**Kick-off: swimming robot fish for the field team**

Our crews run robotics sessions and small sensing trials in school pools and park ponds. They need a robot fish that swims at the surface by beating its tail. We will build and repair it ourselves, 60 a year.

**Use**
- Fresh and chlorinated water. It need not dive.
- Tail beat of ±20° at 2 Hz, with steering both ways, for half an hour. Allow 10 W average from a 7.4 V pack.
- It carries 50 g of sensors, which need 5 V and two signal inputs.
- It floats unaided, with or without the sensors, within 5° of level when the tail is straight. The aerial stays dry.
- Students must be able to see the working electronics from outside.

**Limits**
- It travels in a case bay of 400 x 100 x 200 mm, aerial fitted.
- No more than 1.0 kg, ready to swim.

**Knocks and pressure**
- Children will grab the tail. It must survive 3.5 N m about any tail joint.
- Any sealed space must hold 0.35 bar of inside pressure, from heat or a failing battery.

**Must work with**
- Our 433 MHz serial handsets.
- Our 12 V charging leads, which end in a three-pin SP13 plug. Charging must not mean opening a seal.

**Safety**
- One red button on top starts and stops it. Water in the button must not start the fish, and the tail must stop if the radio goes silent.

**Service**
- Electronics and tail each come out separately, with hand tools and no soldering.

**Money**
- Aim for €1,500 a fish in parts and outside work. Tooling for the whole project stays under €5,000.

Please come back with a layout, the main calculations and an honest list of what still needs testing.

## Design

**What the water and the children ask**

Three load cases size the fish. In a beat of ±20° at 2 Hz the joint peaks at 2π × 2 × 20 = 251°/s. I estimate about 0.15 N m at the front joint, to be confirmed in a tank. A grab puts 3.5 N m on a joint, far more than swimming does. Inside pressure of 0.35 bar pushes on whatever is sealed. Half an hour at 10 W takes 5 Wh.

**Where to keep the water out**

A sealed fish-shaped hull would need a curved seam more than half a metre long, and every repair would break it. I let the shell flood and put the electronics in one round canister, whose seals are turned faces.

The canister is 118 mm long, with a 75 mm tube and 85 mm caps. It displaces about 353 + 216 = 569 cm³, most of what the fish needs. Hidden inside a slim 51 mm body, 47 mm between its walls, the same volume would be 328 mm long, with no room left for a tail. So it stands out on both sides through windows in the shell, which also shows the electronics. Tube and caps are clear acrylic.

Each cap slides over the tube on two 2 mm O-rings. The gap at the groove is (76.9 − 73.8)/2 = 1.55 mm, a squeeze of 22%. A relief valve in the rear cap opens between 0.4 and 0.6 bar, since one set at 0.35 bar may open too early for the brief. At 0.6 bar the cap is pushed off with 0.06 × π/4 × 73.8² = 257 N. A 1.5 mm nylon cord, half in the cap and half in the tube, holds it with no screw holes in the acrylic.

**A tail with two joints, driven wet**

With one joint, the fin's angle is tied to its sideways position. A second joint lets the fin lag the link by a quarter beat, and an offset of both steers. Motors inside the canister would need moving shaft seals. Instead each joint has its own waterproof servo, directly on its axis.

A standard 40 mm servo has about 37 mm of case and ear ahead of its shaft. With the front joint at x = 223 it would run 8 mm into the canister, which ends at 194. A 29.5 x 14 mm mini servo clears it by 1.75 mm. It gives 0.26 N m continuously, 0.78 N m at stall and 600°/s unloaded, against 0.15 N m and 251°/s.

The joints are 48 mm apart. That is 29 mm to clear the front servo's cradle, 11.5 mm of web, and 7.5 mm from the rear servo's case to its shaft.

**Keeping the knock out of the servo's bearings**

The middle link and the yoke that holds the fin are each a fork. The upper arm holds the servo's aluminium horn in a close channel, whose flanks carry the torque. The lower arm holds a stainless pin that runs in an acetal bush under the servo.

At the rear joint, 3.5 N m is 41 N at the fin's tip, 86 mm aft. The lower tip hangs 59 mm below the canister's axis, while horn and pin sit at +18 and −19. The pin can therefore see 41 × (59 + 18)/37 = 85 N. Without it, the servo's output bearings would take that tilt alone.

The horn takes the difference, 85 − 41 = 44 N, which adds to the bending of the yoke's upper arm. That arm is weakest at a cross hole 23.5 mm aft of the joint, where 12 x 5.5 mm remains: (3,500 + 44 × 23.5)/(5.5 × 12²/6) = 34 MPa. Printed nylon breaks near 45 MPa. The hole's edge sees about twice the 34, so the hole must go; the full 12 x 8 mm then sees 24 MPa there. A lug on the front fork stops that joint at ±40°, before the rear servo's lead pulls taut. At 15 mm radius it takes 233 N over 23.6 mm², or 10 MPa in shear. The front pin takes the reaction. With the pull at the fin's upper tip, that is 233 + 27 × 26/37 = 252 N.

**Printed where it is shaped, turned where it seals**

The tooling limit rules out moulds for two deep shell halves and a family of tail pieces. At 60 a year I print them in PA12 powder, which needs no tools and allows the blind channels and hidden tracks. Forks are built on their sides, so arms and web lie within the layers. Pivot seats are reamed after printing.

The shell has 2 mm walls, nine M3 bolts and two locating spigots. One spigot sits in a round seat and the other in a slot, because two prints never shrink alike. The canister's tube and caps, the bushes and the pins are turned. Keel plates and trim discs are laser-cut 316 stainless, which suits pool water.

**Floating level**

The servos make the tail heavy. Five steel plates, about 20 g each, lie low and forward. Closed-cell foam lies over the canister, under the dorsal fin and beside the rear servo. Eight trim discs slide on two threaded rods. Each weighs 0.823 cm³ × 7 = 5.8 g in water. A 50 g sensor pack of density 1.5 weighs 17 g in water, so three discs come off when it goes on its shelf in the nose.

**Wires that can be unplugged**

No lead runs through the canister's wall. Five M8 sockets with sealed pins serve the servos, button, charging and sensors, and a sealed coaxial socket serves the aerial. The sensor socket is coded differently, so 12 V cannot reach its 5 V line.

The rear servo's lead crosses the front joint in a braided sleeve, with 68 mm between two ties and a bend of at least 14 mm radius, four times its diameter.

The button is a changeover switch. Released, it shorts the main switch's control line to ground, so water in it cannot start the fish. The controller cuts the servo rail when the radio goes silent, or after a second over 2 A. Charging passes through the deck's SP13 socket to a charger on the board.

**Building and opening it**

The tail is assembled on the bench. The canister is wired, closed and vacuum-tested by itself. The right shell half carries canister, tail, ballast and deck fittings, and the left half closes over them. To service the fish, take out nine bolts, lift off the left half, pull the aerial and front plugs, lift out the canister and unplug the servos. The tail then leaves with one more screw.

**Check against the brief**

- Case bay: met, 357 x 85 x 176 mm with the aerial, in 400 x 100 x 200.
- Mass: to be weighed. The planning figure is 800 g; ballast and leads may bring it to about 900 g, and the sensors, less three discs, to 930 g. That is too near 1.0 kg for a guess, so all pieces must be summed before release.
- Beat and steering: to be tested. Speed under load is about 600 × (1 − 0.15/0.78) = 485°/s against 251°/s; the water torque is an estimate.
- Half an hour: to be tested. The pack holds 7.4 × 1.1 = 8.1 Wh against 5 Wh, but the average draw is unmeasured.
- Sensors: shelf, 5 V and two inputs are provided; to be tested. The 5 V rail is planned for 0.15 A, of which the radio can take 0.1 A. Controller and sensors share the rest, so the crews must name their sensors' draw. Each fish comes with a loose angled M8 plug, coded for the sensor socket, to be soldered and potted on the sensors' lead beforehand.
- Floating: to be tested. I estimate 3% reserve and about 1° of pitch. The aerial's foot stands 75 − 61 = 14 mm above the planned waterline; if waves wet it, its seat must rise.
- Knock: not yet met, and still to be tested. The yoke's arm fails at its cross hole, the servo gears have no rating for 3.5 N m, and the link's web twists beside the lead's well. A pull at the tip that puts 3.5 N m on the rear joint also puts 41 × 0.134 = 5.5 N m on the front one, more than its stop and pin are sized for. Each horn needs a coupling that slips between the servo's 0.78 N m stall and what its gears prove to bear, then catches again at its old angle, so that the fish still steers true. The rear joint needs a stop too, whose push its yoke and pin must bear, the pin on top of its 85 N. The front stop, pin and link must be reworked for 5.5 N m, which may cost room in the forks.
- 0.35 bar: to be tested. The relief valve stays shut up to 0.4 bar, which leaves 0.05 bar in hand, and is open by 0.6 bar. Each valve must be tried for this, and the closed canister tested at 0.6 bar through an M5 hose fitting in the valve's place. The stresses are low even there: the cord sees 257/(π × 73.9 × 1.5) = 0.7 MPa in shear, the tube 0.06 × 34.5/1.6 = 1.3 MPa at its cord groove, and the cap floors 1.25 × 0.06 × (37/5)² = 4 MPa, perhaps three times that beside their holes. Acrylic breaks near 70 MPa, but crazes far lower; heat, lasting load and the nuts' clamping must still be worked out.
- Visible electronics: met, the board's top (9.6 mm) lies above the tray's rim (7 mm) in a window up to 35 mm.
- Pool water: to be tested. The aluminium cap bands are drawn bare and must be anodised.
- Charging lead: the SP13 socket takes its plug, and only its cap comes off, so the canister stays shut; the pin order is to be checked.
- Handset: a 433 MHz serial radio is fitted; pairing is to be tested.
- Button and radio silence: provided; to be tested.
- Service: met for canister and tail. A new servo needs its plug soldered and potted beforehand, so spares must be stocked that way.
- Cost: not costed; quotes must be added up against €1,500 a fish and €5,000 of tooling. Printing, turning and laser cutting avoid moulds; stock servos and connectors serve the unit price.

Weak spots that stay open: the reserve is small and shifts with the nylon's density, so the foam must be matched to the first prints. A 15° steering offset heels the fish by about 7°. The moving lead passes the hull by only about 1 mm, so its ties must be set carefully and the cheek cut back. The servos are IP67, which does not promise long immersion, so each fish gets a soak test, and the maker must vouch for the hours under water.

Open points, not yet in the model that follows:
- Tail joints that give way and then stop safely: these hold up release.
- A yoke arm without the cross hole, a cheek cut back from the moving lead, and anodised cap bands.

design.py (build123d, millimetres) builds the pieces and their assembly, and ends with product, the parts list, where each made piece names the folder of its shop programs. Its other words: bodies: what moves as one, the first standing still; joins: how the copies of a body hold; joints: a tree, each at 0 in the pose drawn; cables: drawn only; order: each copy with the way it comes from, and how far; show: about six seconds of the product at work; in_place: wound, tied or threaded where it sits; yearly: how many are made in a year; spec: the ratings, loads, sizes and flows of such a product; drives: what moves each axis; tools: tool points with their payload; balances: it walks, flies, swims or balances. Part 1 of 3:

FILE: design.py
"""RoboFish 1: a two-servo swimming robot fish. A flooded shell carries a dry canister and a two-link tail."""
import math
from bisect import bisect
from functools import cache

from build123d import *


# x runs aft from the nose, heights count from the canister's axis, and the left side is -y.
LIFT = 63                      # canister axis above the keel
GAP = 0.3                      # play round printed seats
EDGE = 0.3                     # broken edges of turned pieces
CUT = Mode.SUBTRACT

# ---- Shell
WALL = 2
# x, belly, back, half width, dorsal ridge, half thickness of the dorsal fin
LINES = [
    (0, 1, 2, 0.3, 0, 0), (2, -7.5, 11.5, 4.5, 0, 0), (10, -19.5, 26, 10, 0, 0), (28, -34.5, 43, 16.5, 0, 0),
    (55, -49, 58.5, 21.5, 0, 0), (85, -57.5, 68.5, 24, 60, 0), (115, -61.5, 73.5, 25.5, 66, 0),
    (145, -63, 73.5, 25.5, 67, 0.5), (170, -62.5, 70.5, 25, 68, 2.5), (195, -60, 66, 23, 69.5, 4.5),
    (220, -56, 59.5, 20, 73.5, 5), (245, -49.5, 52, 15.5, 80, 4.5), (258, -44, 47.5, 12.5, 82.5, 4), (270, -38, 43, 9.5, 82.5, 2.5),
]
SHOULDER, DORSAL_BLEND = 0.5, 4     # how much fuller than an ellipse the sections are; how wide the fin's root flares
DORSAL_TIP = [(259, 82.5), (264.5, 81), (266.5, 76.5)]
DORSAL_EDGE = [(263.5, 62), (263, 48.5)]
UPPER_END = 258                # trailing edge of the lobe over the fork
LOWER_END = [(252.5, -35), (255, -38), (254, -42.5), (249, -48.5)]
UPPER_SLOT = (215.5, 10, 26.5)     # front wall, floor, roof
LOWER_SLOT = (212.5, -35, -19.5)
# x span, z span and radius of the skin's blends: dorsal fin, upper lobe, cheek, lower lobe, foot of the deck
BLENDS = [((255, 270), (50, 90), 2), ((256, 270), (26, 47), 1.2), ((240, 270), (-19, 9), 2), ((252, 270), (-60, -35), 1.2), ((80, 172), (55, 90), 2)]
CHEEK_R, CHEEK_VENTS, KEEL_DRAINS = 28, [(222, 16), (238, 13)], (110, 160)
CHEEK_VENT_Z, EAR_POCKET_X = 3.7, 239.5    # both vents open into the servo's pocket, which runs on past the rear one
KEEL_VENT, KEEL_VENT_Y, KEEL_VENTS, KEEL_VENT_PITCH = (10, 3), 16.3, 3, 31.5      # slots in each sill, under the tube
SERVICE_WINDOW, WINDOW_R = (224.5, -15, 5.5), 1.5      # rear edge, sill, head; left side only
STRUT = [(196, -17), (206, -16), (216, -9), (216, -30), (196, -30)]      # plan of the ribs that carry each cheek
CREASE, CREASE_W, CREASE_DEPTH = [(256.5, 48.5), (243, 50.5), (229, 54), (215, 59), (198, 64.3), (181, 66.5)], 0.8, 0.4      # round the dorsal fin's root
EYE_AT, EYE_RING_D, EYE_D, EYE_RIM, EYE_SEAT = (60, 34), 17.5, 12.5, 22, 16.5
LENS_D, EYE_T, EYE_CROWN = 12.3, 4, 0.8
NOSTRIL_AT, NOSTRIL_D, FLOOD_AT = (15, -6.5, 25.5), 4, (62, 4)
MOUTH_AT, MOUTH_D, MOUTH_SWEEP, LIP_X = (32, -36), 6.5, 22, 18
# x, z, length of the M3 shell bolts
BOLTS = [(44.5, 37, 20), (83, 55, 30), (185.5, 58, 25), (257.5, 71, 8), (252, 35, 20),
         (245.5, -10, 25), (247.5, -42, 8), (179.5, -54, 25), (53.5, -38.5, 20)]
CHEEK_BOLT = BOLTS[5][:2]
# Two bolts' bosses locate the halves: the keel's spigot in a round seat, the brow's in a slot that points at it
SPIGOTS, SPIGOT_SLOT = (BOLTS[7][:2], BOLTS[0][:2]), 7.8
BOSS_D, SPIGOT_D, SPIGOT_H = 10, 6.4, 1.5
M3_CLEAR, M3_POCKET, M3_HEAD_SEAT = 3.4, 5.7, 6.4
BOLT_HOLE = 3.6                # ISO 273 coarse, since the two printed halves shrink unequally
CHEEK_SLIT = 0.4               # lets the cheek bolt clamp the front servo

# ---- Deck
PAD_X, PAD_W, PAD_TOP, PANEL = (118.5, 168.5), 22, 75, 4
ANTENNA_X, BUTTON_X = 133, 155
PORT_TOP, PORT_LEAN, PORT_BOSS_D = (91, 79), 25, 20.5
PORT_THREAD, PORT_NUT_AF = 13, 15          # SP13 panel socket, M13 x 1
SMA_THREAD, SMA_AF = 6.35, 8               # SMA bulkhead, 1/4-36
BUTTON_THREAD, BUTTON_NUT_AF = 16, 18      # 16 mm panel switch, M16 x 1
DECK_NUT_H, TETHER_T = 3, 0.8
COLLAR_D, DECK_RELIEF = (17.5, 11, 19.5), 0.4      # the right shell alone carries socket, antenna and button

# ---- Canister
CAN_X = (76, 194)              # over both caps
TUBE_D, TUBE_WALL, TUBE_LAND_D = 75, 3, 73.8       # the lands clean up on stock that is 0.6 undersize
CAP_D, CAP_L, CAP_FLOOR, CAP_BORE = 85, 19, 5, 74
TUBE_L = CAN_X[1] - CAN_X[0] - 2 * CAP_FLOOR
LAND_L = CAP_L - CAP_FLOOR + 0.5
BAND_W, BAND_BORE, BAND_SEAT_D = 6, 83, 82.9
RINGS, RING_FIRST, RING_PITCH, RING_W, RING_DEPTH = 6, 7, 2, 1, 0.6
SEAL_AT, SEAL_W, SEAL_GROOVE_D = (7, 11.2), 2.7, 76.9      # squeeze 2 mm O-rings by 22%
CORD_AT, CORD_D, CORD_GROOVE, CORD_NOTCH = 15.4, 1.5, 1.6, 6       # a cord, half in the cap and half in the tube, locks each cap
LEAD_IN = 1
WINDOW_HALF = (41.5, 35, 38.5)     # half heights at front cap, tube and rear cap
ENTRY_THREAD, ENTRY_HOLE, ENTRY_D, ENTRY_L = 8, 8.2, 13.5, 13      # M8 x 1 bulkhead fittings
ENTRY_AF, ENTRY_NUT_H, SMALL_SEAL_DEPTH = 11, 2.5, 1.15
ENTRY_ACROSS, SMA_ACROSS, D_CORNER = 7.5, 6, 1.6                   # over the flat of the M8 and SMA panel cut-outs
VENT_AT, VENT_H, VENT_THREAD = (-15, -2), 4.5, 5                   # y, z in the rear cap
REAR_SOCKETS, COAX_AT, SMA_HOLE = [(-8.5, 16), (8.5, 16)], (0, 27), 6.5        # front servo, rear servo; antenna
FRONT_SOCKETS = [(-14, -3), (0, -3), (14, -3)]                     # sensor, button, charge
SOCKET_H, SOCKET_TOP, SOCKET_BORE, CONTACT_R = 2.5, 9, 5.6, 1.7    # M8 circular connector, IEC 61076-2-104
FOUR_POLES, FIVE_POLES = (-105, -40, 40, 105), (-135, -70, 0, 70, 135)      # angles of its pins in A and in B coding
PLUG_D, PLUG_Z, PLUG_LEG = 9.6, 15, 21.5                           # its angled plug
PLUG_LEANS = (-15, 0, 15)                                          # the front plugs point up, the outer two inward, clear of the skin
HOOD_BORE, HOOD_FLOOR, CUP_D, CUP_REACH = 4.8, 12, 1.2, 1.9        # room for the solder joints and their potting
COAX_PLUG_Z, COAX_LEG, COAX_D, COAX_TRAVEL = 13.5, 11, 2.8, 5      # angled SMA plug on RG174

# ---- Tray, battery and board
TRAY_D, TRAY_WALL, TRAY_X, TRAY_RIM = 67, 1.2, (82, 171.5), 7      # passes a cast tube whose bore is 1.2 undersize
HOOP_X, HOOP_WALL = (163, 168), 2.2
SHELF_Z, SHELF_T, FOOT_T = -24.5, 1.6, 2
TONGUE_L, TONGUE_W = 16, 7                 # springs against the tube
BATTERY, BATTERY_X = (70, 30, 16), 125
STRAP_W, STRAP_T = 12, 1
BOARD, BOARD_X, BOARD_Z, BOARD_R, BOARD_HOLE_D = (68, 60, 1.6), 128, 8, 2, 2.7
BOARD_HOLES = [(x, y) for x in (-29, 8) for y in (-26, 26)]
# Places on the board, from its middle: the mouths of the sockets, and the modules' pins
TERMINALS = [(-6, -20), (-6, 20)]          # front servo, rear servo
TERMINAL_PITCH, PLUG_WIRE_Z, XT30_PITCH, XT30_PINS = 3.81, 4.5, 5, 13.1
XT30_AT, LEADS_AT, LEADS, LEAD_PITCH = (25.5, -15.5), (-BOARD[0] / 2, 4), 10, 2
RADIO_AT, RADIO, RADIO_H, HEADER_PITCH = (-25, -13), (14.4, 27.8), 11, 2.54
CHARGER_AT, CHARGER, CHARGER_H = (31.5, 15.5), (17, 25), 3

# ---- Trim
KEEL = [(59, -29), (73, -29), (73, -45.5), (98, -45.5), (98, -40.5), (128, -40.5), (128, -57.3), (113, -56.2), (98, -54.5), (74, -49.6), (59, -44.8)]
WEIGHT_T, WEIGHT_R, KEEL_PLATES, PEGS, PEG_D = 3, 1.5, 5, [(66, -37), (118, -48.5)], 4
STACK = KEEL_PLATES * WEIGHT_T
PEG_SOCKET_D = 5               # in the left half: it backs the pegs' tips in a knock, and leaves the locating to the spigots
# Trim weights are clamped between two nuts on a rod in the chin and on one in the keel; each rod takes eight
TRIM_D, ROD_L, ROD_SEAT = 19, 40, 3
TRIM_RODS = [(20, -18.3), (131, -50.3)]    # front end, height
TRIM_STACKS = [(8, 6), (8, 2)]             # start along the rod, weights
SENSOR_X, SENSOR_Z, SENSOR_W, TIE_SLOT = (19, 49), -6, 20, (4, 1.6)        # shelf for the payload, over the chin's weights
FLOAT_T, FLOAT_R = 10, 2
FLOAT_X, FLOAT_TOP = (216.5, 246), 41      # behind the coax plug's travel; the servos' service loops lie on its top
FLOAT = [*[(x, UPPER_SLOT[2] + WALL) for x in FLOAT_X], (FLOAT_X[1], 34.5), (236.5, FLOAT_TOP), (FLOAT_X[0], FLOAT_TOP)]
BACK_FLOAT, BACK_FLOAT_Z, BACK_FLOATS = (74, 33.5, 6), TUBE_D / 2 + GAP, 2
DECK_Z, DECK_CHANNEL = BACK_FLOAT_Z + BACK_FLOATS * BACK_FLOAT[2], 4       # the deck's leads run between the two deck floats
DECK_FLOAT = [(105, DECK_Z), (172.5, DECK_Z), (172.5, 45), (196, 45), (196, 50.5), (190, 52.5), (179, 52.5), (177, 56), (164, 58.8), (163, 55.5), (147, 55.5), (146, 61),
              (120, 61.4), (105, 59.7)]
TAIL_FLOAT = (26, 16, 3)                   # one on each side of the rear servo
BALANCE, BALANCE_X, BALANCE_DIP = (19, 11.5, 3.8), 148, 35         # stuck on the tube's right side, so many degrees below its axis
CAN_MIDDLE = sum(CAN_X) / 2

# ---- Tail; its pieces have their origin on a joint's axis
J1_X, LINK_L = 223, 48
J2_X = J1_X + LINK_L
J1_RANGE, J2_RANGE = 35, 45
ARM_TOP, ARM_BOTTOM, ARM_T, PADDLE_R = 22.5, -28.5, 8, 10.5
# A lug on the fork's lower arm runs in a track under cradle and cheeks. Its ends stop J1 before the moving lead is taut
J1_STOP, STOP_R, STOP_ANGLE, STOP_H = J1_RANGE + 5, (12.5, 17.5), 18, 3
STOP_PLAY, STOP_WAY = 0.8, 0.5             # round the lug in its track, and beside it on its way in
PADDLE_NOSE = 8.5                          # of the fork's upper arm, which passes the plugs
# Stock waterproof mini servo, 29.5 x 14 x 32.5, 40 over the ears
SERVO_X, SERVO_W, SERVO_Z = (-7.5, 22), 14, (-17, 5, 9.5, 15.5, 19)        # base, shoulder, gear cover, neck, top of the spline
SERVO_R, NECK_D, SERVO_PLAY = 1.5, 13.6, 0.2
SERVO_SEAMS, GEAR_BULGE = (-15.5, -1), (7, 7, 2.5)                 # of its two covers; place, radius and height of the bulge over a gear
EAR_L, EAR_W, EAR_Z, EAR_T, EAR_PILOT, EAR_SCREW_L = 5.25, 12, 0, 2, 1.7, 8
EAR_HOLES = (SERVO_X[0] - 2.75, SERVO_X[1] + 2.75)
BOOT, LEAD_Z, WIRE_D = (3, 5.5, 5), -12, 1.3                       # the lead's rubber boot
EAR_BLOCK = (12, -7, -2)                   # width, underside and shoulder of the nut block under the rear servo's front ear
EAR_DRAW = 0.5                             # its stem stops so far short of the ear, more than two printed sizes stray
SPLINE_D, SPLINE_TEETH = 5.9, 25           # 25T servo spline
HORN_D, HORN_Z, HORN_ARM, HORN_SCREW_X, HORN_PLAY = 10, (15.8, 20.3), (18, 6, 2.5), 15, 0.1      # stock arm: reach, width, thickness
HORN_CLEAR, HORN_SINK_D = 2.7, 5.7
FLOOR_Z = -19                              # underside of both servo seats
BUSH_SEAT_D, BUSH_D, BUSH_L, BUSH_BORE, FLANGE_D, FLANGE_T = 7, 7.08, 1.9, 3, 13, 1.2
PIN_HEAD_D, PIN_HEAD_H, PIN_SINK, PIN_THREAD, PIN_THREAD_L, PIN_D, PIN_L = 5.5, 3, 2, 4, 6.1, 2.95, 9
PIN_RELIEF_D, PIN_RELIEF_W, PIN_SOCKET_AF, PIN_SOCKET_DEPTH, PIN_PILOT_DEPTH = 3, 1.5, 2.5, 1.6, 2
PIN_HOLE, PIN_NUT_AF, PIN_NUT_H, PIN_NUT_Z = 4.1, 7, 3.2, -23.8
CRADLE_R, CRADLE_SCREW, CRADLE_PEG, CRADLE_PEG_D = 27.5, (239.5, -4.5), (243.5, -15.5), 3.5     # x, z in the hull
CRADLE_SCREW_Y, CRADLE_PEG_L = 4, 3
FORK_W, FORK_WEB, FORK_STEP = 19, (29, 40.5), 13
SLEEVE_X, SLEEVE_W, SLEEVE_TOP = (-10, 29), 23, 3  # from J2
# The rear servo's lead crosses J1 in a braided sleeve, between a cable tie in the fork's lower arm and one on the front cradle
BRAID_D, ARM_TIE, ARM_TIE_ANGLE, CRADLE_TIE = 3.4, (24, 0, -23.3), 20, (202, 12, 2.5)
TIE_W, TIE_T, TIE_HEAD, TIE_BRIDGE, TIE_PINCH = 2.5, 1, (4.5, 3.7, 3.3), 2.3, 0.3
FLARE_R, FLARE_THROAT, FLARE_FLANK = 14, 3, [(0, 5.5), (-12, 2)]    # the flare's radius, its start ahead of the tie, and its flank round the idler nut
LEAD_EDGE_R = 4.5                          # of the right cheek's lower front edge, which the lead swings toward
WELL_X, PLUG_WAY = 33, PLUG_D + 2 * GAP    # where the lead comes down in the web; width of the window that its plug passes
CLEAR_SLEEVE, LEAD_BAND = 9, 2.5           # lengths of the heat-shrink on the front servo's lead
YOKE_W, YOKE_WEB, YOKE_STEP, STEP_W = 12, (32.5, 45), 18.5, 17.5
CROSS_HOLES, CROSS_HOLE_D = [(14.5, ARM_TOP - ARM_T / 2), (23.5, ARM_TOP - ARM_T / 2), (13.5, ARM_BOTTOM + ARM_T / 2)], 2.5
FIN_T, FIN_ROOT, FIN_SCREW_X, FIN_SCREW_PITCH = 4, 35, 39, 8.5
FIN_HEAD_SINK, FIN_NUT_SINK, FIN_PLAY = 0.8, 1.5, 0.1
FIN_UPPER = [(FIN_ROOT, 19.5), (49, 31.5), (63, 39), (81, 44.5)]
FIN_TRAIL = [(81, 44.5), (74.5, 29.5), (70.5, 17), (68.5, -2.5), (71, -20), (77.5, -36.5), (87.5, -59)]
FIN_LOWER = [(87.5, -59), (67.5, -49.5), (53.5, -39.5), (FIN_ROOT, -22)]
RIB_X, RIB_SPAN, RIB_T, RIB_REACH = (52, 54.5, 65.5, 69.5), 41, 4.5, 14


# ======================================================================== features
def block(x0, x1, y0, y1, z0, z1, mode=Mode.ADD):
    with Locations(((x0 + x1) / 2, (y0 + y1) / 2, (z0 + z1) / 2)):
        Box(abs(x1 - x0), abs(y1 - y0), abs(z1 - z0), mode=mode)


def rod(start, way, d, length, mode=Mode.ADD):
    with Locations(Plane(start, z_dir=way)):
        Cylinder(d / 2, length, align=(Align.CENTER, Align.CENTER, Align.MIN), mode=mode)


def lead_in(mouth, way, d, size=0.4):
    """A 45 degree chamfer at the mouth of a bore that runs along way."""
    with Locations(Plane(mouth, z_dir=way)):
        Cone(d / 2 + size, d / 2 - 0.2, size + 0.2, align=(Align.CENTER, Align.CENTER, Align.MIN), mode=CUT)


def hexagon(plane, af):
    with BuildSketch(plane) as sketch:
        RegularPolygon(af / 2, 6, major_radius=False)
    return sketch.sketch


def outline(plane, points):
    with BuildSketch(plane) as sketch:
        with BuildLine():
            Polyline(*points, close=True)
        make_face()
    return sketch.sketch


def rounded(plane, x0, x1, y0, y1, radius):
    with BuildSketch(plane) as sketch:
        with Locations(((x0 + x1) / 2, (y0 + y1) / 2)):
            RectangleRounded(x1 - x0, y1 - y0, radius)
    return sketch.sketch


def turned(points, mode=Mode.ADD):
    """Revolves (radius, z) points about the z axis."""
    revolve(outline(Plane.XZ, points), Axis.Z, mode=mode)


def d_hole(d, across):
    """A panel cut-out with its flat toward y, which keeps a fitting from turning."""
    with BuildSketch() as sketch:
        Circle(d / 2)
        split(bisect_by=Plane.XZ.offset(d / 2 - across))
        fillet(sketch.vertices().group_by(Axis.Y)[-1], D_CORNER)
    return sketch.sketch


def shank_flat(thread, hole, across, z0, z1):
    """Cuts the flat that fits such a cut-out, with the same play as the thread has."""
    block(-thread, thread, across - hole + thread / 2, thread, z0, z1, CUT)


def stop_sector(swing=0, play=0):
    """J1's stop lug, left of the lead's groove; with a swing to each side, its track."""
    with BuildPart() as sector:
        with BuildSketch(Plane.XZ.rotated((0, 0, -STOP_ANGLE - swing))):
            with Locations((STOP_R[0] - play, ARM_BOTTOM + ARM_T)):
                Rectangle(STOP_R[1] - STOP_R[0] + 2 * play, STOP_H + play, align=Align.MIN)
        revolve(axis=Axis.Z, revolution_arc=STOP_ANGLE + 2 * swing)
    return sector.part


def stop_track():
    return stop_sector(J1_STOP, STOP_PLAY)


def level(z):
    return Plane.XY.offset(z)


def side(y):
    """The plane at y with sketch axes x and z; its normal points to the left."""
    return Plane.XZ.offset(-y)


def leaning(x, z, lean):
    return Plane((x, 0, z), x_dir=(math.cos(math.radians(lean)), 0, math.sin(math.radians(lean))),
                 z_dir=(-math.sin(math.radians(lean)), 0, math.cos(math.radians(lean))))


UP, DOWN, AFT, FORWARD, LEFT, RIGHT = (0, 0, 1), (0, 0, -1), (1, 0, 0), (-1, 0, 0), (0, -1, 0), (0, 1, 0)
PORT, ANTENNA, BUTTON = leaning(*PORT_TOP, PORT_LEAN), leaning(ANTENNA_X, PAD_TOP, 0), leaning(BUTTON_X, PAD_TOP, 0)
# The two ties: x runs along the lead, and z from the bridge toward it
ON_ARM, ON_CRADLE = Pos(*ARM_TIE) * Rot(Z=-ARM_TIE_ANGLE), Plane(CRADLE_TIE, x_dir=UP, z_dir=AFT).location
# Seat, hole, nut and collar of each deck fitting
DECK = list(zip((PORT, ANTENNA, BUTTON), (PORT_THREAD + GAP, SMA_HOLE, BUTTON_THREAD + GAP), (PORT_NUT_AF, SMA_AF, BUTTON_NUT_AF), COLLAR_D))


# ======================================================================== shell
def faired(x):
    """The row of LINES at x, on cubics in the root of x, which keep the nose round."""
    u = [math.sqrt(row[0]) for row in LINES]
    k = min(bisect(u, math.sqrt(x)), len(u) - 1) - 1
    h = u[k + 1] - u[k]
    t = (math.sqrt(x) - u[k]) / h

    def slope(i, c):
        i = min(max(i, 1), len(u) - 2)
        a, b = u[i] - u[i - 1], u[i + 1] - u[i]
        return ((LINES[i][c] - LINES[i - 1][c]) * b / a + (LINES[i + 1][c] - LINES[i][c]) * a / b) / (a + b)

    return [(1 + 2 * t) * (1 - t) ** 2 * LINES[k][c] + t * (1 - t) ** 2 * h * slope(k, c)
            + t * t * (3 - 2 * t) * LINES[k + 1][c] + t * t * (t - 1) * h * slope(k + 1, c) for c in range(1, 6)]


def half_width(z, belly, back, half, top, fin):
    """Of a section at height z: a full-shouldered oval that flows into the round-topped dorsal blade."""
    u, v = (2 * z - belly - back) / (back - belly), (2 * z - belly - top) / (top - belly)
    body, blade = half ** 2 * (1 - u * u) * (1 + SHOULDER * min(u, 1) ** 4), fin ** 2 * (1 - v ** 20)
    return math.sqrt(max(body + blade + math.hypot(body - blade, DORSAL_BLEND * blade), 0) / 2)


def hull_section(x, wall):
    """The left half of the outline at x: the body's oval blended with the dorsal fin; with a wall, the room inside."""
    belly, back, half, ridge, fin = faired(x)
    if wall:
        rise = [wall * math.hypot(1, b - a) for a, b in zip(faired(x - 0.5), faired(x + 0.5))]
        belly, back, half, fin = belly + rise[0], back - rise[1], half - rise[2], 0
    top = (back + ridge + math.hypot(back - ridge, 0.5)) / 2 if fin > 0 else back
    heights = [belly + (top - belly) * (1 - math.cos(math.pi * k / 32)) / 2 for k in range(33)]
    points = [Vector(x, -half_width(z, belly, back, half, top, max(fin, 0)) * (0 < k < 32), z) for k, z in enumerate(heights)]
    ends = [Vector(0, way * (points[i] - points[j]).length, 0) for way, i, j in ((-1, 0, 1), (1, -1, -2))]
    skin = Edge.make_spline(points, ends, parameters=list(range(33)), scale=False)
    past = Vector(0, 1, 0)
    corners = [points[-1], points[-1] + past, points[0] + past, points[0]] if wall else [points[-1], points[0]]
    return Wire([skin, *(Edge.make_line(a, b) for a, b in zip(corners, corners[1:]))])


@cache
def hull(wall=0):
    fore = [5, 7, 10] if wall else [0, 0.2, 0.8, 2, 4, 7, 10]
    return Solid.make_loft([hull_section(x, wall) for x in (*fore, 14, 20, 27, 35, 44, 54, *range(65, 258 if wall else 270, 12))])


def nut_seat(length):
    """How far a shell bolt's locknut lies from the seam."""
    return max(length / 2 - 3, 1.5)


def head_seat(length):
    """And its head: the bolt ends one pitch past the nut."""
    return length - 4.5 - nut_seat(length)


@cache
def canister_seat(wall):
    """The canister's stepped room, or with a wall the saddle round it."""
    x = (CAN_X[0] - GAP - wall, CAN_X[0] + CAP_L + GAP + wall, CAN_X[1] - CAP_L - GAP - wall, CAN_X[1] + GAP + wall)
    with BuildPart() as seat:
        for x0, x1, d, high in zip(x, x[1:], (CAP_D, TUBE_D, CAP_D), WINDOW_HALF):
            with BuildSketch(Plane.YZ.offset(x0)):
                Circle(d / 2 + GAP + wall)
                Rectangle(100, 2 * (high + wall))
            extrude(amount=x1 - x0)
    return seat.part


@cache
def shell_room():
    """What is hollow in a half shell: all but the saddles, lobes' floors, cheek, ribs and bosses"""
    with BuildPart() as kept:
        add(canister_seat(WALL))
        block(CAN_X[1], CAN_X[1] + 5, -50, 5, -26, 34, CUT)                   # room for the rear cap's fittings
        row = FRONT_SOCKETS[0][1]                                             # the front cap's sockets lie in a slot, which keeps it from rolling
        block(CAN_X[0] - 5, CAN_X[0], -50, 5, row - ENTRY_D / 2 - GAP, row + ENTRY_D / 2 + GAP, CUT)
        seat = (CAN_MIDDLE - BACK_FLOAT[0] / 2 - GAP, CAN_MIDDLE + BACK_FLOAT[0] / 2 + GAP)
        block(*seat, -50, 5, BACK_FLOAT_Z, 50, CUT)                           # the back floats lie on the saddle's edges
        block(*seat, -12, 5, 0, 50, CUT)
        block(UPPER_SLOT[0], 280, -40, 5, LOWER_SLOT[1] - WALL, UPPER_SLOT[2] + WALL)
        block(LOWER_SLOT[0], 280, -40, 5, LOWER_SLOT[1] - WALL, LOWER_SLOT[2] + WALL)
        for z0, z1 in ((LOWER_SLOT[2], SERVICE_WINDOW[1]), (SERVICE_WINDOW[2], UPPER_SLOT[1])):
            extrude(outline(level(z0), STRUT), z1 - z0, dir=UP)
        block(STRUT[1][0], STRUT[2][0], -40, STRUT[1][1], LOWER_SLOT[2] - 5, LOWER_SLOT[2])      # round the slot's corner, clear of the moving lead
        block(BOLTS[6][0] - 3, 280, -40, 5, -60, 0)
        block(BOLTS[4][0], 280, -40, 5, 0, 90)
        block(ANTENNA_X - 8, ANTENNA_X + 8, -20, 5, PAD_TOP - PANEL - 3, 90)  # seat of the SMA socket
        rod((EYE_AT[0], -EYE_SEAT + WALL, EYE_AT[1]), LEFT, EYE_RING_D - 1, 15)
        rod((MOUTH_AT[0] + 2, 5, MOUTH_AT[1] - 3), LEFT, 22, 30)
        for x, z, _ in BOLTS:
            rod((x, 5, z), LEFT, BOSS_D, 40)
        for x, z in TRIM_RODS:                                                # bearers for the trim rods
            block(x - 1.5, x + ROD_SEAT, -40, 5, z - 3, z + 3)
            block(x + ROD_L - ROD_SEAT, x + ROD_L + 1.5, -40, 5, z - 3, z + 3)
    with BuildPart() as room:
        add(hull(WALL))
        add(kept.part, mode=CUT)
    return room.part


def shell_openings():
    """The holes and seats that both halves have, as one cutter."""
    with BuildPart() as cutter:
        # Eye, nostril and mouth
        rod((EYE_AT[0], -EYE_SEAT, EYE_AT[1]), LEFT, EYE_D, 10)
        rod((EYE_AT[0], -5, EYE_AT[1]), LEFT, 6, 15)                          # way for a light sensor's lead
        inward = Vector(1, 1, -0.8).normalized()
        rod(Vector(NOSTRIL_AT) - inward * 4, inward, NOSTRIL_D, 8)
        corner = Vector(math.sin(math.radians(MOUTH_SWEEP)), -math.cos(math.radians(MOUTH_SWEEP)), 0)
        rod(Vector(MOUTH_AT[0], 0, MOUTH_AT[1]) - corner * 4, corner, MOUTH_D, 25)
        extrude(outline(side(1), [(LIP_X, MOUTH_AT[1] + 5), (MOUTH_AT[0] + 1.5, MOUTH_AT[1] + 2.5), (MOUTH_AT[0] + 1.5, -45), (LIP_X, -45)]), 20, dir=LEFT)
        rod((MOUTH_AT[0], 0, MOUTH_AT[1]), (1, 0, 0.6), 4, 16)                # the throat floods the nose

        for x in KEEL_DRAINS:
            rod((x, 0, -55), DOWN, 4, 15)
        with BuildSketch(level(1 - WINDOW_HALF[1])):                          # they let the air out of the keel, at any pitch
            with Locations((CAN_MIDDLE, -KEEL_VENT_Y)), GridLocations(KEEL_VENT_PITCH, 0, KEEL_VENTS, 1):
                SlotOverall(*KEEL_VENT)
        extrude(amount=-WALL - 1.2)
        for x in (CAN_X[0] + CORD_AT, CAN_X[1] - CORD_AT):                    # and out of the caps' saddles
            rod((x, 0, CAP_D / 2), UP, 4, WALL + 1)
        block(UPPER_SLOT[0] - 1, FLOAT_X[0], -5, 1, UPPER_SLOT[2] - 1, UPPER_SLOT[2] + WALL + 1)      # room to pull the coax plug
        rod((PAD_X[1] + 3.5, 0, PAD_TOP), DOWN, 2.5, 10)                      # lets the air out from under the back
        for x, z in TRIM_RODS:
            rod((x - 0.1, 0, z), AFT, 3.1, ROD_L + 0.2)
        for plane, _, af, _ in DECK:                                          # pockets that keep the deck's nuts from turning
            extrude(hexagon(plane.offset(-PANEL), af + 0.4), -18)

        # Seat of the front servo and its cradle
        half, front, floor = SERVO_W / 2, CAN_X[1] + 5, LOWER_SLOT[2] - 1
        block(front, J1_X + CHEEK_R + 1, -half, 1, floor, EAR_Z + 0.15)
        block(front, EAR_POCKET_X, -half, 1, floor, SERVO_Z[1])
        block(front, J1_X - SERVO_X[0] + 1.5, -half, 1, floor, UPPER_SLOT[1] + 1)
        block(J1_X, J1_X + CHEEK_R + 1, -CHEEK_SLIT / 2, 1, floor, UPPER_SLOT[1] + 1)
        rod((CRADLE_PEG[0], 0, CRADLE_PEG[1]), LEFT, CRADLE_PEG_D + 0.2, half + CRADLE_PEG_L + 0.5)
        for x, y in CHEEK_VENTS:
            rod((x, -y, UPPER_SLOT[1] + 1), DOWN, 2.5, 8.5)
            rod((x, 0, CHEEK_VENT_Z), LEFT, 2, y)
        for x, z, _ in BOLTS:
            rod((x, 1, z), LEFT, BOLT_HOLE, 30)
    return cutter.part


@cache
def half_shell():
    """All that the two halves share, as the left one."""
    with BuildPart() as deck:
        extrude(rounded(level(PAD_TOP), *PAD_X, -PAD_W / 2, PAD_W / 2, 5), -15)
        fillet(deck.edges().group_by(Axis.Z)[-1], 0.8)
        rod(PORT.origin, -PORT.z_dir, PORT_BOSS_D, 21)
        split(bisect_by=Plane.XZ)
    with BuildPart() as ring:
        rod((EYE_AT[0], -EYE_SEAT + 1, EYE_AT[1]), LEFT, EYE_RING_D, EYE_RIM - EYE_SEAT + 1)
        fillet(ring.edges().sort_by(Axis.Y)[0], 1.8)
    with BuildPart() as posts:                                                # the keel plates lie between them
        with Locations(*[side(-STACK / 2 - 0.1).location * Pos(*at) for at in PEGS]):
            Cylinder(4, 25, align=(Align.CENTER, Align.CENTER, Align.MIN))
        add(hull(WALL / 2), mode=Mode.INTERSECT)
    with BuildPart() as crease:
        with BuildSketch(side(CREASE_DEPTH / 2)):
            with BuildLine():
                upper = Spline(*[(x, z + CREASE_W / 2) for x, z in CREASE])
                lower = Spline(*[(x, z - CREASE_W / 2) for x, z in CREASE])
                Line(upper @ 0, lower @ 0)
                Line(upper @ 1, lower @ 1)
            make_face()
            with Locations((CREASE[-1][0], CREASE[-1][1] - CREASE_W / 2 + 0.05)):      # across the back, at the fin's toe
                Rectangle(CREASE_W, 5, align=(Align.CENTER, Align.MIN))
        extrude(amount=20, dir=LEFT)
        add(Pos(0, CREASE_DEPTH, -CREASE_DEPTH / 2) * hull(), mode=CUT)
    with BuildPart() as shell:
        add(hull())

        # Trailing edges of the dorsal fin and both lobes, and the slots for the fork
        with BuildSketch(side(5)) as tail:
            with BuildLine():
                Line((DORSAL_TIP[0][0] - 6, 90), (DORSAL_TIP[0][0] - 6, 83))
                Spline((DORSAL_TIP[0][0] - 6, 83), *DORSAL_TIP, tangents=((1, 0), (-0.15, -1)))
                ThreePointArc(DORSAL_TIP[-1], *DORSAL_EDGE)
                FilletPolyline(DORSAL_EDGE[-1], (UPPER_END, DORSAL_EDGE[-1][1]), (UPPER_END, UPPER_SLOT[2]), (UPPER_SLOT[0], UPPER_SLOT[2]), radius=1.5)
                Polyline((UPPER_SLOT[0], UPPER_SLOT[2]), UPPER_SLOT[:2], (UPPER_END, UPPER_SLOT[1]), (UPPER_END, LOWER_SLOT[2]),
                         (LOWER_SLOT[0], LOWER_SLOT[2]), LOWER_SLOT[:2], LOWER_END[0])
                Spline(*LOWER_END, tangents=((1, 0), (-1, -1)))
                Polyline(LOWER_END[-1], (240, -60), (290, -60), (290, 90), (DORSAL_TIP[0][0] - 6, 90))
            make_face()
        extrude(tail.sketch, 45, dir=LEFT, mode=CUT)
        with BuildSketch(level(LOWER_SLOT[2] - 1)):
            with Locations((J1_X + 25, 0)):
                Rectangle(40, 60)
            with Locations((J1_X, 0)):
                Circle(CHEEK_R, mode=CUT)
        extrude(amount=UPPER_SLOT[1] - LOWER_SLOT[2] + 2, mode=CUT)
        add([deck.part, ring.part])
        for (x0, x1), (z0, z1), radius in BLENDS:
            skin = shell.faces().filter_by(GeomType.BSPLINE).sort_by(SortBy.AREA)[-1]
            fillet([e for e in skin.edges() if x0 < e.center().X < x1 and e.center().Y < -0.5 and z0 < e.center().Z < z1], radius)

        add(crease.part, mode=CUT)
        add(shell_room(), mode=CUT)
        add(canister_seat(0), mode=CUT)
        add(posts.part)
        add(shell_openings(), mode=CUT)
    return shell.part


def make_left_shell():
    with BuildPart() as pocket:
        extrude(hexagon(level(0), M3_POCKET), 3)
        extrude(hexagon(level(2.6), 6.8), 14)
        chamfer(pocket.faces().filter_by(Plane.XY).sort_by(Axis.Z)[1].outer_wire().edges(), 0.45)
    with BuildPart() as clear:                                                # of the deck fittings and their collars
        for plane, _, af, collar in DECK:
            rod(plane.origin, -plane.z_dir, collar + 2 * GAP, PANEL + 1)
            rod(plane.offset(-DECK_RELIEF).origin, plane.z_dir, PORT_BOSS_D + 1 if plane is PORT else collar + 1.2, 2)
            extrude(hexagon(plane.offset(DECK_RELIEF - PANEL), af + 0.8), -DECK_NUT_H - 1)
    with BuildPart() as shell:
        add(half_shell())
        add(clear.part, mode=CUT)
        extrude(rounded(side(-5), CAN_X[1] - 2 * WINDOW_R, *SERVICE_WINDOW, WINDOW_R), 35, dir=LEFT, mode=CUT)
        block(J1_X - 1, J1_X + 16.5, -12.5, -5, SERVICE_WINDOW[1], LEAD_Z + 3.5, CUT)      # way for the front servo's lead
        add(Pos(J1_X, 0, 0) * stop_track(), mode=CUT)
        with Locations(*[side(-nut_seat(length)).location * Pos(x, z) for x, z, length in BOLTS]):
            add(pocket.part, mode=CUT)
        with BuildSketch(side(0)):                                            # seats of the two spigots
            keel, brow = (Vector(at) for at in SPIGOTS)
            with Locations(keel):
                Circle((SPIGOT_D + GAP) / 2)
            with Locations(brow):
                SlotOverall(SPIGOT_SLOT, SPIGOT_D + GAP, rotation=math.degrees(math.atan2(keel.Y - brow.Y, keel.X - brow.X)))
        extrude(amount=SPIGOT_H + GAP, both=True, mode=CUT)
        with Locations(*[side(0).location * Pos(*at) for at in PEGS]):
            Cylinder(PEG_SOCKET_D / 2, STACK + 7, mode=CUT)
    return shell.part


def make_right_shell():
    with BuildPart() as spigot:
        turned([(BOLT_HOLE / 2, 0), (SPIGOT_D / 2, 0), (SPIGOT_D / 2, SPIGOT_H - 0.4), (SPIGOT_D / 2 - 0.4, SPIGOT_H), (BOLT_HOLE / 2, SPIGOT_H)])
    with BuildPart() as peg:
        turned([(0, 0), (PEG_D / 2, 0), (PEG_D / 2, STACK + 3.5), (PEG_D / 2 - 0.5, STACK + 4), (0, STACK + 4)])
    with BuildPart() as shelf:                                                # the payload is strapped to it by two cable ties
        block(*SENSOR_X, 0, 30, SENSOR_Z - SHELF_T, SENSOR_Z)
        add(hull(WALL / 2).mirror(Plane.XZ), mode=Mode.INTERSECT)
        block(*SENSOR_X, -SENSOR_W / 2, 0, SENSOR_Z - SHELF_T, SENSOR_Z)
        for x in (SENSOR_X[0], SENSOR_X[1] - SHELF_T):
            block(x, x + SHELF_T, -SENSOR_W / 2, SENSOR_W / 2, SENSOR_Z, SENSOR_Z + 4)
        with Locations((sum(SENSOR_X) / 2, 0, SENSOR_Z)), GridLocations(14, SENSOR_W - 5, 2, 2):
            Box(*TIE_SLOT, 4 * SHELF_T, mode=CUT)
    with BuildPart() as shell:
        add(half_shell().mirror(Plane.XZ))
        with Locations(*[side(head_seat(length)).location * Pos(x, z) for x, z, length in BOLTS]):
            Cylinder(M3_HEAD_SEAT / 2, 14, align=(Align.CENTER, Align.CENTER, Align.MAX), mode=CUT)
        with Locations(*[side(0).location * Pos(*at) for at in SPIGOTS]):
            add(spigot.part)
        with Locations(*[side(STACK / 2 + 1).location * Pos(*at) for at in PEGS]):
            add(peg.part)
        rod((FLOOD_AT[0], 15, FLOOD_AT[1]), RIGHT, NOSTRIL_D, 15, CUT)         # flood hole under the right eye
        add(shelf.part)
        block(STRUT[1][0], UPPER_SLOT[0], 0, -STRUT[1][1], LOWER_SLOT[2], SERVICE_WINDOW[1], CUT)      # room for the moving lead to sweep
        with BuildSketch(side(0)):                                            # and a round edge on the cheek, inside the lead's bend
            with Locations((UPPER_SLOT[0] + LEAD_EDGE_R, LOWER_SLOT[2] + LEAD_EDGE_R)):
                Rectangle(LEAD_EDGE_R + 1, LEAD_EDGE_R + 1, align=Align.MAX)
                Circle(LEAD_EDGE_R, mode=CUT)
        extrude(amount=-STRUT[1][1], dir=RIGHT, mode=CUT)
        add(Pos(J1_X, 0, 0) * stop_track(), mode=CUT)

        # Whole collars for the deck fittings, which reach across the seam
        for plane, hole, _, collar in DECK:
            rod(plane.origin, -plane.z_dir, collar, PANEL)
            rod(plane.offset(1).origin, -plane.z_dir, hole, PANEL + 2, CUT)
            lead_in(plane.origin, -plane.z_dir, hole, 0.3)
        # Fingers on the saddles keep the deck's leads off the seam
        saddle = CAP_D / 2 + GAP + WALL
        for (x, z, _), lead in ((BOLTS[1], WIRE_D), (BOLTS[2], COAX_D)):
            block(x - 2, x + 2, 0, 1, saddle - 1, z - BOSS_D / 2 - lead + 0.2)
        # Two ribs straddle a socket and keep the canister from rolling
        with Locations(*[(CAN_X[1] + GAP, REAR_SOCKETS[1][0], REAR_SOCKETS[1][1] + way * (ENTRY_D / 2 + 1)) for way in (-1, 1)]):
            Box(2.5, 12.2, 1.6, align=(Align.MIN, Align.MIN, Align.CENTER))
        rod((CRADLE_SCREW[0], 0, CRADLE_SCREW[1]), RIGHT, 2.3, 14.3, CUT)      # pilot for the cradle's screw
    return shell.part


def make_eye():
    with BuildPart() as eye:
        with BuildSketch(Plane.XZ):
            with BuildLine():
                rim = (LENS_D / 2, EYE_T - EYE_CROWN)
                Polyline((0, EYE_T), (0, 0), (LENS_D / 2, 0), rim)
                TangentArc((0, EYE_T), rim, tangent=(1, 0))
            make_face()
        revolve(axis=Axis.Z)
    return eye.part


def make_keel_plate():
    """Fixed ballast, low in chin and keel: it balances the servos and keeps the fish upright."""
    with BuildPart() as plate:
        with BuildSketch() as shape:
            Polygon(*KEEL, align=None)
            fillet(shape.vertices(), WEIGHT_R)
            with Locations(*PEGS):
                Circle((PEG_D + GAP) / 2, mode=CUT)
        extrude(amount=WEIGHT_T)
    return plate.part


def make_trim_weight():
    """Weighs 5.8 g in water."""
    with BuildPart() as weight:
        with BuildSketch():
            Circle(TRIM_D / 2)
            Circle(M3_CLEAR / 2, mode=CUT)
        extrude(amount=WEIGHT_T)
    return weight.part


def foam_slab(corners, radius):
    with BuildPart() as foam:
        with BuildSketch() as shape:
            Polygon(*corners, align=None)
            fillet(shape.vertices(), radius)
        extrude(amount=FLOAT_T)
    return foam.part


def make_float():
    return foam_slab(FLOAT, FLOAT_R)


def make_deck_float():
    """Fills the back up to the waterline; notched for the switch and a bolt's boss."""
    return foam_slab(DECK_FLOAT, FLOAT_R / 2)


def make_back_float():
    """Two lie on the canister's saddle. They give the reserve of buoyancy and right the fish."""
    with BuildPart() as foam:
        with BuildSketch():
            RectangleRounded(*BACK_FLOAT[:2], FLOAT_R)
        extrude(amount=BACK_FLOAT[2])
    return foam.part


def make_tail_float():
    with BuildPart() as foam:
        with BuildSketch():
            RectangleRounded(*TAIL_FLOAT[:2], FLOAT_R)
        extrude(amount=TAIL_FLOAT[2])
    return foam.part


# ======================================================================== canister; z is its axis
def make_tube():
    with BuildPart() as tube:
        inner, land, outer = TUBE_D / 2 - TUBE_WALL, TUBE_LAND_D / 2, TUBE_D / 2
        z0, z1, groove = CORD_AT - CAP_FLOOR, CORD_AT - CAP_FLOOR + CORD_GROOVE, land - CORD_GROOVE / 2
        end = [(inner, LEAD_IN / 2), (inner + LEAD_IN / 2, 0), (land - LEAD_IN / 2, 0), (land, 1.5 * LEAD_IN),
               (land, z0), (groove, z0), (groove, z1), (land, z1), (land, LAND_L), (outer, LAND_L + outer - land)]
        turned(end + [(r, TUBE_L - z) for r, z in reversed(end)])
    return tube.part


def cap_blank():
    """A cup that slides over the tube's end. Its outer face is z = 0."""
    with BuildPart() as cap:
        rim, bore, seat = CAP_D / 2, CAP_BORE / 2, BAND_SEAT_D / 2
        turned([(0, 0), (seat - LEAD_IN / 2, 0), (seat, LEAD_IN / 2), (seat, BAND_W), (rim, BAND_W), (rim, CAP_L - EDGE), (rim - EDGE, CAP_L),
                (bore + LEAD_IN / 2, CAP_L), (bore, CAP_L - LEAD_IN), (bore, CAP_FLOOR), (0, CAP_FLOOR)])
        with BuildSketch(Plane.XZ):
            with Locations(*[(rim - RING_DEPTH, RING_FIRST + k * RING_PITCH) for k in range(RINGS)]):
                Rectangle(2, RING_W, align=Align.MIN)
            with Locations(*[(bore - 1, z) for z in SEAL_AT]):
                Rectangle(SEAL_GROOVE_D / 2 - bore + 1, SEAL_W, align=Align.MIN)
            with Locations((bore - 1, CORD_AT)):
                Rectangle(CORD_GROOVE / 2 + 1, CORD_GROOVE, align=Align.MIN)
        revolve(axis=Axis.Z, mode=CUT)
        block(-CORD_NOTCH / 2, CORD_NOTCH / 2, bore - 1, rim + 1, CORD_AT, CAP_L, CUT)      # the cord is fed in here
    return cap.part


# For each cut-out, its places in the cap and the angle of its flat, which aims the plug
FRONT_PORTS = {(ENTRY_HOLE, ENTRY_ACROSS): [(*at, lean) for at, lean in zip(FRONT_SOCKETS, PLUG_LEANS)]}
REAR_PORTS = {(ENTRY_HOLE, ENTRY_ACROSS): [(-y, z, 0) for y, z in (VENT_AT, *REAR_SOCKETS)], (SMA_HOLE, SMA_ACROSS): [(*COAX_AT, 0)]}


def ported_cap(ports):
    with BuildPart() as cap:
        add(cap_blank())
        for size, places in ports.items():
            for x, y, angle in places:
                extrude(Pos(x, y) * Rot(Z=angle) * d_hole(*size), CAP_FLOOR, mode=CUT)
    return cap.part


def make_front_cap():
    return ported_cap(FRONT_PORTS)


def make_rear_cap():
    return ported_cap(REAR_PORTS)


def make_cap_band():
    with BuildPart() as band:
        rim, bore = CAP_D / 2, BAND_BORE / 2
        turned([(bore, 0), (rim, 0), (rim, BAND_W), (bore + EDGE, BAND_W), (bore, BAND_W - EDGE)])
    return band.part

def make_tray():
    """Half-round sled for battery and board, in the hull's axes."""
    outer, inner = TRAY_D / 2, TRAY_D / 2 - TRAY_WALL
    foot, eyes = CAN_X[1] - CAP_FLOOR - ENTRY_NUT_H, REAR_SOCKETS[0][1]
    with BuildPart() as fittings:
        block(*TRAY_X, -outer, outer, SHELF_Z - SHELF_T, SHELF_Z)
        for way in (-1, 1):
            end = BATTERY_X + way * (BATTERY[0] / 2 + GAP)
            block(end, end + way * SHELF_T, -BATTERY[1] / 2, BATTERY[1] / 2, SHELF_Z, SHELF_Z + 5)
            for x in (BATTERY_X - 22, BATTERY_X + 22):
                block(x - 5, x + 5, way * (BATTERY[1] / 2 + GAP), way * (BATTERY[1] / 2 + GAP + SHELF_T), SHELF_Z, SHELF_Z + 8)
            block(BOARD_X + BOARD[0] / 2 - 6, BOARD_X + BOARD[0] / 2 - 2, way * (BOARD[1] / 2 - 2), way * outer, BOARD_Z - 4, BOARD_Z)
        for x, y in BOARD_HOLES:
            way = math.copysign(1, y)
            rod((BOARD_X + x, y, BOARD_Z), DOWN, 5.5, 7)
            block(BOARD_X + x - 2, BOARD_X + x + 2, y, way * outer, BOARD_Z - 7, TRAY_RIM)
        rod((TRAY_X[0], 0, 0), AFT, TRAY_D - TRAY_WALL, 100, Mode.INTERSECT)
    with BuildPart() as tray:
        with BuildSketch(Plane.YZ.offset(TRAY_X[0])):
            Circle(outer)
            Circle(inner, mode=CUT)
            with Locations((0, TRAY_RIM)):
                Rectangle(TRAY_D, outer, align=(Align.CENTER, Align.MIN), mode=CUT)
        extrude(amount=TRAY_X[1] - TRAY_X[0])
        with BuildSketch(Plane.YZ.offset(HOOP_X[0])):
            Circle(outer)
            Circle(outer - HOOP_WALL, mode=CUT)
        extrude(amount=HOOP_X[1] - HOOP_X[0])
        add(fittings.part)

        # A tongue with a pip carries the front end on the tube, whatever its bore
        with Locations(*[(TRAY_X[0], way * (TONGUE_W + 1) / 2, -inner) for way in (-1, 1)]):
            Box(TONGUE_L, 1, 4, align=(Align.MIN, Align.CENTER, Align.CENTER), mode=CUT)
        with Locations(Plane((TRAY_X[0] + 3.5, 0, TRAY_WALL / 2 - outer), z_dir=DOWN)):
            Cone(3, 0.5, TUBE_D / 2 - TUBE_WALL - outer + TRAY_WALL / 2, align=(Align.CENTER, Align.CENTER, Align.MIN))

        # The foot hangs on the servos' sockets, under a second pair of nuts, so the seals stay shut when it comes off
        bed = SHELF_Z - SHELF_T
        block(TRAY_X[1] - 1, foot, -12, 12, bed, SHELF_Z)
        edge = [(12, bed), (6, -10), (6, eyes - 10), (15.5, eyes - 5), (15.5, eyes + 5.5)]
        extrude(outline(Plane.YZ.offset(foot), edge + [(-y, z) for y, z in reversed(edge)]), FOOT_T, dir=FORWARD)
        extrude(outline(side(1), [(TRAY_X[1] - 2, SHELF_Z), (foot - 1, SHELF_Z), (foot - 1, eyes - 6)]), 2, dir=LEFT)
        for y, z in REAR_SOCKETS:
            rod((foot + 1, y, z), FORWARD, ENTRY_THREAD + GAP, FOOT_T + 2, CUT)
        with Locations(*[(BATTERY_X, way * (BATTERY[1] + STRAP_T + 0.4) / 2, SHELF_Z - SHELF_T / 2) for way in (-1, 1)]):
            Box(STRAP_W + 2, STRAP_T + 1, SHELF_T + 0.4, mode=CUT)
        for x, y in BOARD_HOLES:
            rod((BOARD_X + x, y, BOARD_Z), DOWN, EAR_PILOT, 8, CUT)
    return tray.part


def make_main_board():
    with BuildPart() as board:
        with BuildSketch():
            RectangleRounded(*BOARD[:2], BOARD_R)
            with Locations(*BOARD_HOLES):
                Circle(BOARD_HOLE_D / 2, mode=CUT)
            with Locations((XT30_AT[0] - XT30_PINS, XT30_AT[1])), GridLocations(0, XT30_PITCH, 1, 2):
                Circle(0.95, mode=CUT)      # for the battery socket's pins
        extrude(amount=BOARD[2])
    return board.part


# ======================================================================== tail
def servo_seat(at):
    """Cuts the pocket for a servo whose output stands at x = at: case, ears, screw pilots and the idler bush's seat"""
    x0, x1, half = at + SERVO_X[0] - SERVO_PLAY, at + SERVO_X[1] + SERVO_PLAY, SERVO_W / 2 + SERVO_PLAY
    block(x0, x1, -half, half, SERVO_Z[0], ARM_TOP, CUT)
    block(x0 - EAR_L, x1 + EAR_L, -EAR_W / 2 - SERVO_PLAY, EAR_W / 2 + SERVO_PLAY, EAR_Z, ARM_TOP, CUT)
    with Locations(*[(at + x, 0, EAR_Z) for x in EAR_HOLES]):
        Cylinder(EAR_PILOT / 2, EAR_SCREW_L - EAR_T + 1, align=(Align.CENTER, Align.CENTER, Align.MAX), mode=CUT)
    rod((at, 0, FLOOR_Z), UP, BUSH_SEAT_D, SERVO_Z[0] - FLOOR_Z, CUT)
    lead_in((at, 0, FLOOR_Z), UP, BUSH_SEAT_D, 0.3)


def horn_seat():
    """Cuts the channel under an upper arm, into which servo and horn slide from the front. Its flanks take the horn's torque"""
    under = level(ARM_TOP - ARM_T)
    for reach, width, top in ((NECK_D / 2 + GAP, NECK_D + 2 * GAP, HORN_Z[0]), (HORN_D / 2 + HORN_PLAY, HORN_D + 2 * HORN_PLAY, HORN_Z[1]),
                              (HORN_ARM[0] + HORN_PLAY, HORN_ARM[1] + 2 * HORN_PLAY, HORN_Z[1])):
        with BuildSketch(under) as channel:
            SlotOverall(40, width, align=(Align.MAX, Align.CENTER))
        extrude(Pos(reach, 0, 0) * channel.sketch, top - ARM_TOP + ARM_T, dir=UP, mode=CUT)
    flare = HORN_D / 2 + 2.5
    extrude(outline(under, [(-PADDLE_R, flare), (-PADDLE_R, -flare), (flare - PADDLE_R, 0)]), HORN_Z[1] - ARM_TOP + ARM_T, dir=UP, mode=CUT)
    with Locations((HORN_SCREW_X, 0, ARM_TOP)):
        CounterSinkHole(HORN_CLEAR / 2, HORN_SINK_D / 2, ARM_T / 2, 90)


def idler_seat():
    """Cuts a lower arm's seat for the idler pin, which clamps the arm between its head and a captive M4 nut."""
    rod((0, 0, ARM_BOTTOM), UP, PIN_HOLE, ARM_T, CUT)
    rod((0, 0, ARM_BOTTOM), UP, PIN_HEAD_D + 0.5, PIN_SINK, CUT)
    lead_in((0, 0, ARM_BOTTOM), UP, PIN_HEAD_D + 0.5, 0.3)
    extrude(hexagon(level(PIN_NUT_Z), PIN_NUT_AF + 0.2), ARM_BOTTOM + ARM_T - PIN_NUT_Z, mode=CUT)


def paddle(z, step, step_w, nose=PADDLE_R):
    """The round, wider end of an arm."""
    with BuildSketch(level(z)) as sketch:
        with BuildLine():
            TangentArc((0, -PADDLE_R), (step, -step_w / 2), tangent=(1, 0))
            Line((step, -step_w / 2), (step, step_w / 2))
            TangentArc((0, PADDLE_R), (step, step_w / 2), tangent=(1, 0))
            Line((0, PADDLE_R), (0, -PADDLE_R))
        make_face()
        with BuildSketch(mode=Mode.PRIVATE) as front:
            Ellipse(nose, PADDLE_R) if nose < PADDLE_R else Circle(PADDLE_R)
            split(bisect_by=Plane.YZ, keep=Keep.BOTTOM)
        add(front.sketch)
    return sketch.sketch


def fork_profile(width, front, web, lower_fillet):
    """Two arms and the web between them, seen from the side."""
    with BuildSketch(side(width / 2)) as sketch:
        with BuildLine():
            FilletPolyline((front, ARM_TOP), (web[1], ARM_TOP), (web[1], ARM_BOTTOM), (front, ARM_BOTTOM), radius=4.5)
            Line((front, ARM_BOTTOM), (front, ARM_BOTTOM + ARM_T))
            FilletPolyline((front, ARM_BOTTOM + ARM_T), (web[0], ARM_BOTTOM + ARM_T), (web[0], 0), radius=lower_fillet)
            FilletPolyline((web[0], 0), (web[0], ARM_TOP - ARM_T), (front, ARM_TOP - ARM_T), radius=3.5)
            Line((front, ARM_TOP - ARM_T), (front, ARM_TOP))
        make_face()
    return sketch.sketch


def make_front_cradle():
    """Seat of the front servo, which slides in from the left with its case forward. Drawn from the servo's axis, as the servo is.
    Its heel is pegged to both cheeks and screwed to the right one, and the cheek bolt passes through it."""
    half = SERVO_W / 2
    with BuildPart() as cradle:
        block(-CRADLE_R, SERVO_X[1] + EAR_L, -half, half, FLOOR_Z, EAR_Z)
        chamfer(cradle.edges().filter_by(Axis.X).group_by(Axis.Z)[-1], 0.5)      # leads the cheeks' ledges on
        rod((0, 0, FLOOR_Z), UP, 2 * CRADLE_R, EAR_Z - FLOOR_Z, Mode.INTERSECT)
        with BuildSketch(side(0)):
            with Locations((J1_X - CRADLE_PEG[0], CRADLE_PEG[1])):
                Circle(CRADLE_PEG_D / 2)
        extrude(amount=half + CRADLE_PEG_L, both=True)
        chamfer(cradle.edges().filter_by(GeomType.CIRCLE).filter_by(lambda e: abs(e.center().Y) > half + 1), 0.5)
        servo_seat(0)
        block(SERVO_X[0] - 9, SERVO_X[0], -BOOT[1] / 2 - GAP, half, LEAD_Z - BOOT[2] / 2 - GAP, LEAD_Z + BOOT[2] / 2 + GAP, CUT)      # way for boot and lead
        rod((J1_X - CHEEK_BOLT[0], half, CHEEK_BOLT[1]), LEFT, M3_CLEAR, SERVO_W, CUT)
        with Locations(Plane((J1_X - CRADLE_SCREW[0], half, CRADLE_SCREW[1]), z_dir=RIGHT)):
            CounterBoreHole(1.55, 3.1, half + CRADLE_SCREW_Y)

        # The stop lug's track, and the channel by which the lug enters it as the cradle slides into the fork
        add(Rot(Z=180) * stop_track(), mode=CUT)
        lug_w = STOP_R[1] * math.sin(math.radians(STOP_ANGLE))
        block(-CRADLE_R, -sum(STOP_R) / 2, -STOP_WAY, lug_w + STOP_WAY, FLOOR_Z, ARM_BOTTOM + ARM_T + STOP_H + STOP_PLAY, CUT)

        # The lug that the moving lead is tied to; it falls away from the lead below the tie
        x, y, z = J1_X - CRADLE_TIE[0] + BRAID_D / 2, -CRADLE_TIE[1], CRADLE_TIE[2]
        with BuildSketch(side(-half)) as lug:
            with Locations((x, z + 3)):
                Rectangle(TIE_BRIDGE, 12, align=(Align.MIN, Align.MAX))
            fillet(lug.vertices().group_by(Axis.X)[0], 1.5)
        extrude(amount=BRAID_D / 2 - y - half)
        block(x - 1, x + TIE_BRIDGE + 1, y + BRAID_D / 2, y + BRAID_D / 2 + TIE_T + GAP, z - TIE_W / 2 - GAP, z + TIE_W / 2 + GAP, CUT)
    return cradle.part


def ear_block_section(x, top, play=0):
    width, under, shoulder = EAR_BLOCK
    edge = [(width / 2 + play, under - play), (width / 2 + play, shoulder), (BOOT[1] / 2 + 2 * play, shoulder), (BOOT[1] / 2 + 2 * play, top)]
    return outline(Plane.YZ.offset(x), edge + [(-y, z) for y, z in reversed(edge)])


def make_ear_block():
    """A T-nut. It slides in through the fork's web once the rear servo's boot has passed.
    The front ear's screw pinches the slot's lips between its shoulders and the ear."""
    with BuildPart() as nut:
        extrude(ear_block_section(FORK_WEB[0], EAR_Z - EAR_DRAW), LINK_L + SERVO_X[0] - SERVO_PLAY - FORK_WEB[0], dir=AFT)
        chamfer(nut.faces().sort_by(Axis.X)[-1].edges(), 0.3)
        rod((LINK_L + EAR_HOLES[0], 0, EAR_Z), DOWN, EAR_PILOT, EAR_Z - EAR_BLOCK[1], CUT)
    return nut.part


def lead_groove():
    """The moving lead's bed in the lower arm, as a cutter drawn from its tie. It is open above, so the lead is laid in with its plug on.
    Ahead of the tie its floor and both flanks curve away from the lead."""
    half, floor, bridge = BRAID_D / 2 + 0.2, -BRAID_D / 2, BRAID_D / 2 + TIE_BRIDGE
    top, slot = ARM_BOTTOM + ARM_T + 0.5 - ARM_TIE[2], TIE_W / 2 + GAP
    flank, edge, far = ([tuple((ON_ARM.inverse() * Pos(*at)).position)[:2] for at in points] for points in (
        FLARE_FLANK, [(x, FORK_W / 2 + 0.1) for x in (0, ARM_TIE[0])], [(x, FORK_W) for x in (ARM_TIE[0], FLARE_FLANK[1][0])]))
    with BuildPart() as groove:
        with BuildSketch(level(-FLARE_R)) as plan:
            with BuildLine():
                Polyline((-FLARE_THROAT, half), (8, half), (8, -half), (-FLARE_THROAT, -half))
                inner = TangentArc((-FLARE_THROAT, -half), flank[0], tangent=(-1, 0))
                TangentArc(*flank, tangent=inner % 1)
                outer = JernArc((-FLARE_THROAT, half), (-1, 0), FLARE_R, -90, mode=Mode.PRIVATE)
                horn = outer.intersect(Edge.make_line(*edge)).vertex()
                RadiusArc((-FLARE_THROAT, half), horn, FLARE_R)
                Polyline(horn, edge[1], *far, flank[1])
            make_face()
            fillet(plan.vertices().sort_by_distance(horn)[0], 0.8)
        extrude(amount=FLARE_R + top, dir=UP)
        with BuildSketch(side(0)):
            with Locations((-FLARE_THROAT, floor - FLARE_R)):
                Circle(FLARE_R)
                Rectangle(2 * FLARE_R, FLARE_R, align=Align.MIN)
        extrude(amount=FORK_W, both=True, mode=CUT)

        # The tie passes round a bridge under the lead, and its head lies in a pocket
        block(-slot, slot, -BRAID_D / 2 - TIE_T - GAP, BRAID_D / 2 + TIE_T + GAP, -FLARE_R, top)
        block(-slot, slot, -BRAID_D / 2, BRAID_D / 2, -bridge, floor, CUT)
        block(-TIE_HEAD[0] / 2 - GAP, TIE_HEAD[0] / 2 + GAP, -BRAID_D / 2 - TIE_HEAD[1] - GAP, 0, -1.2, top)
    return groove.part
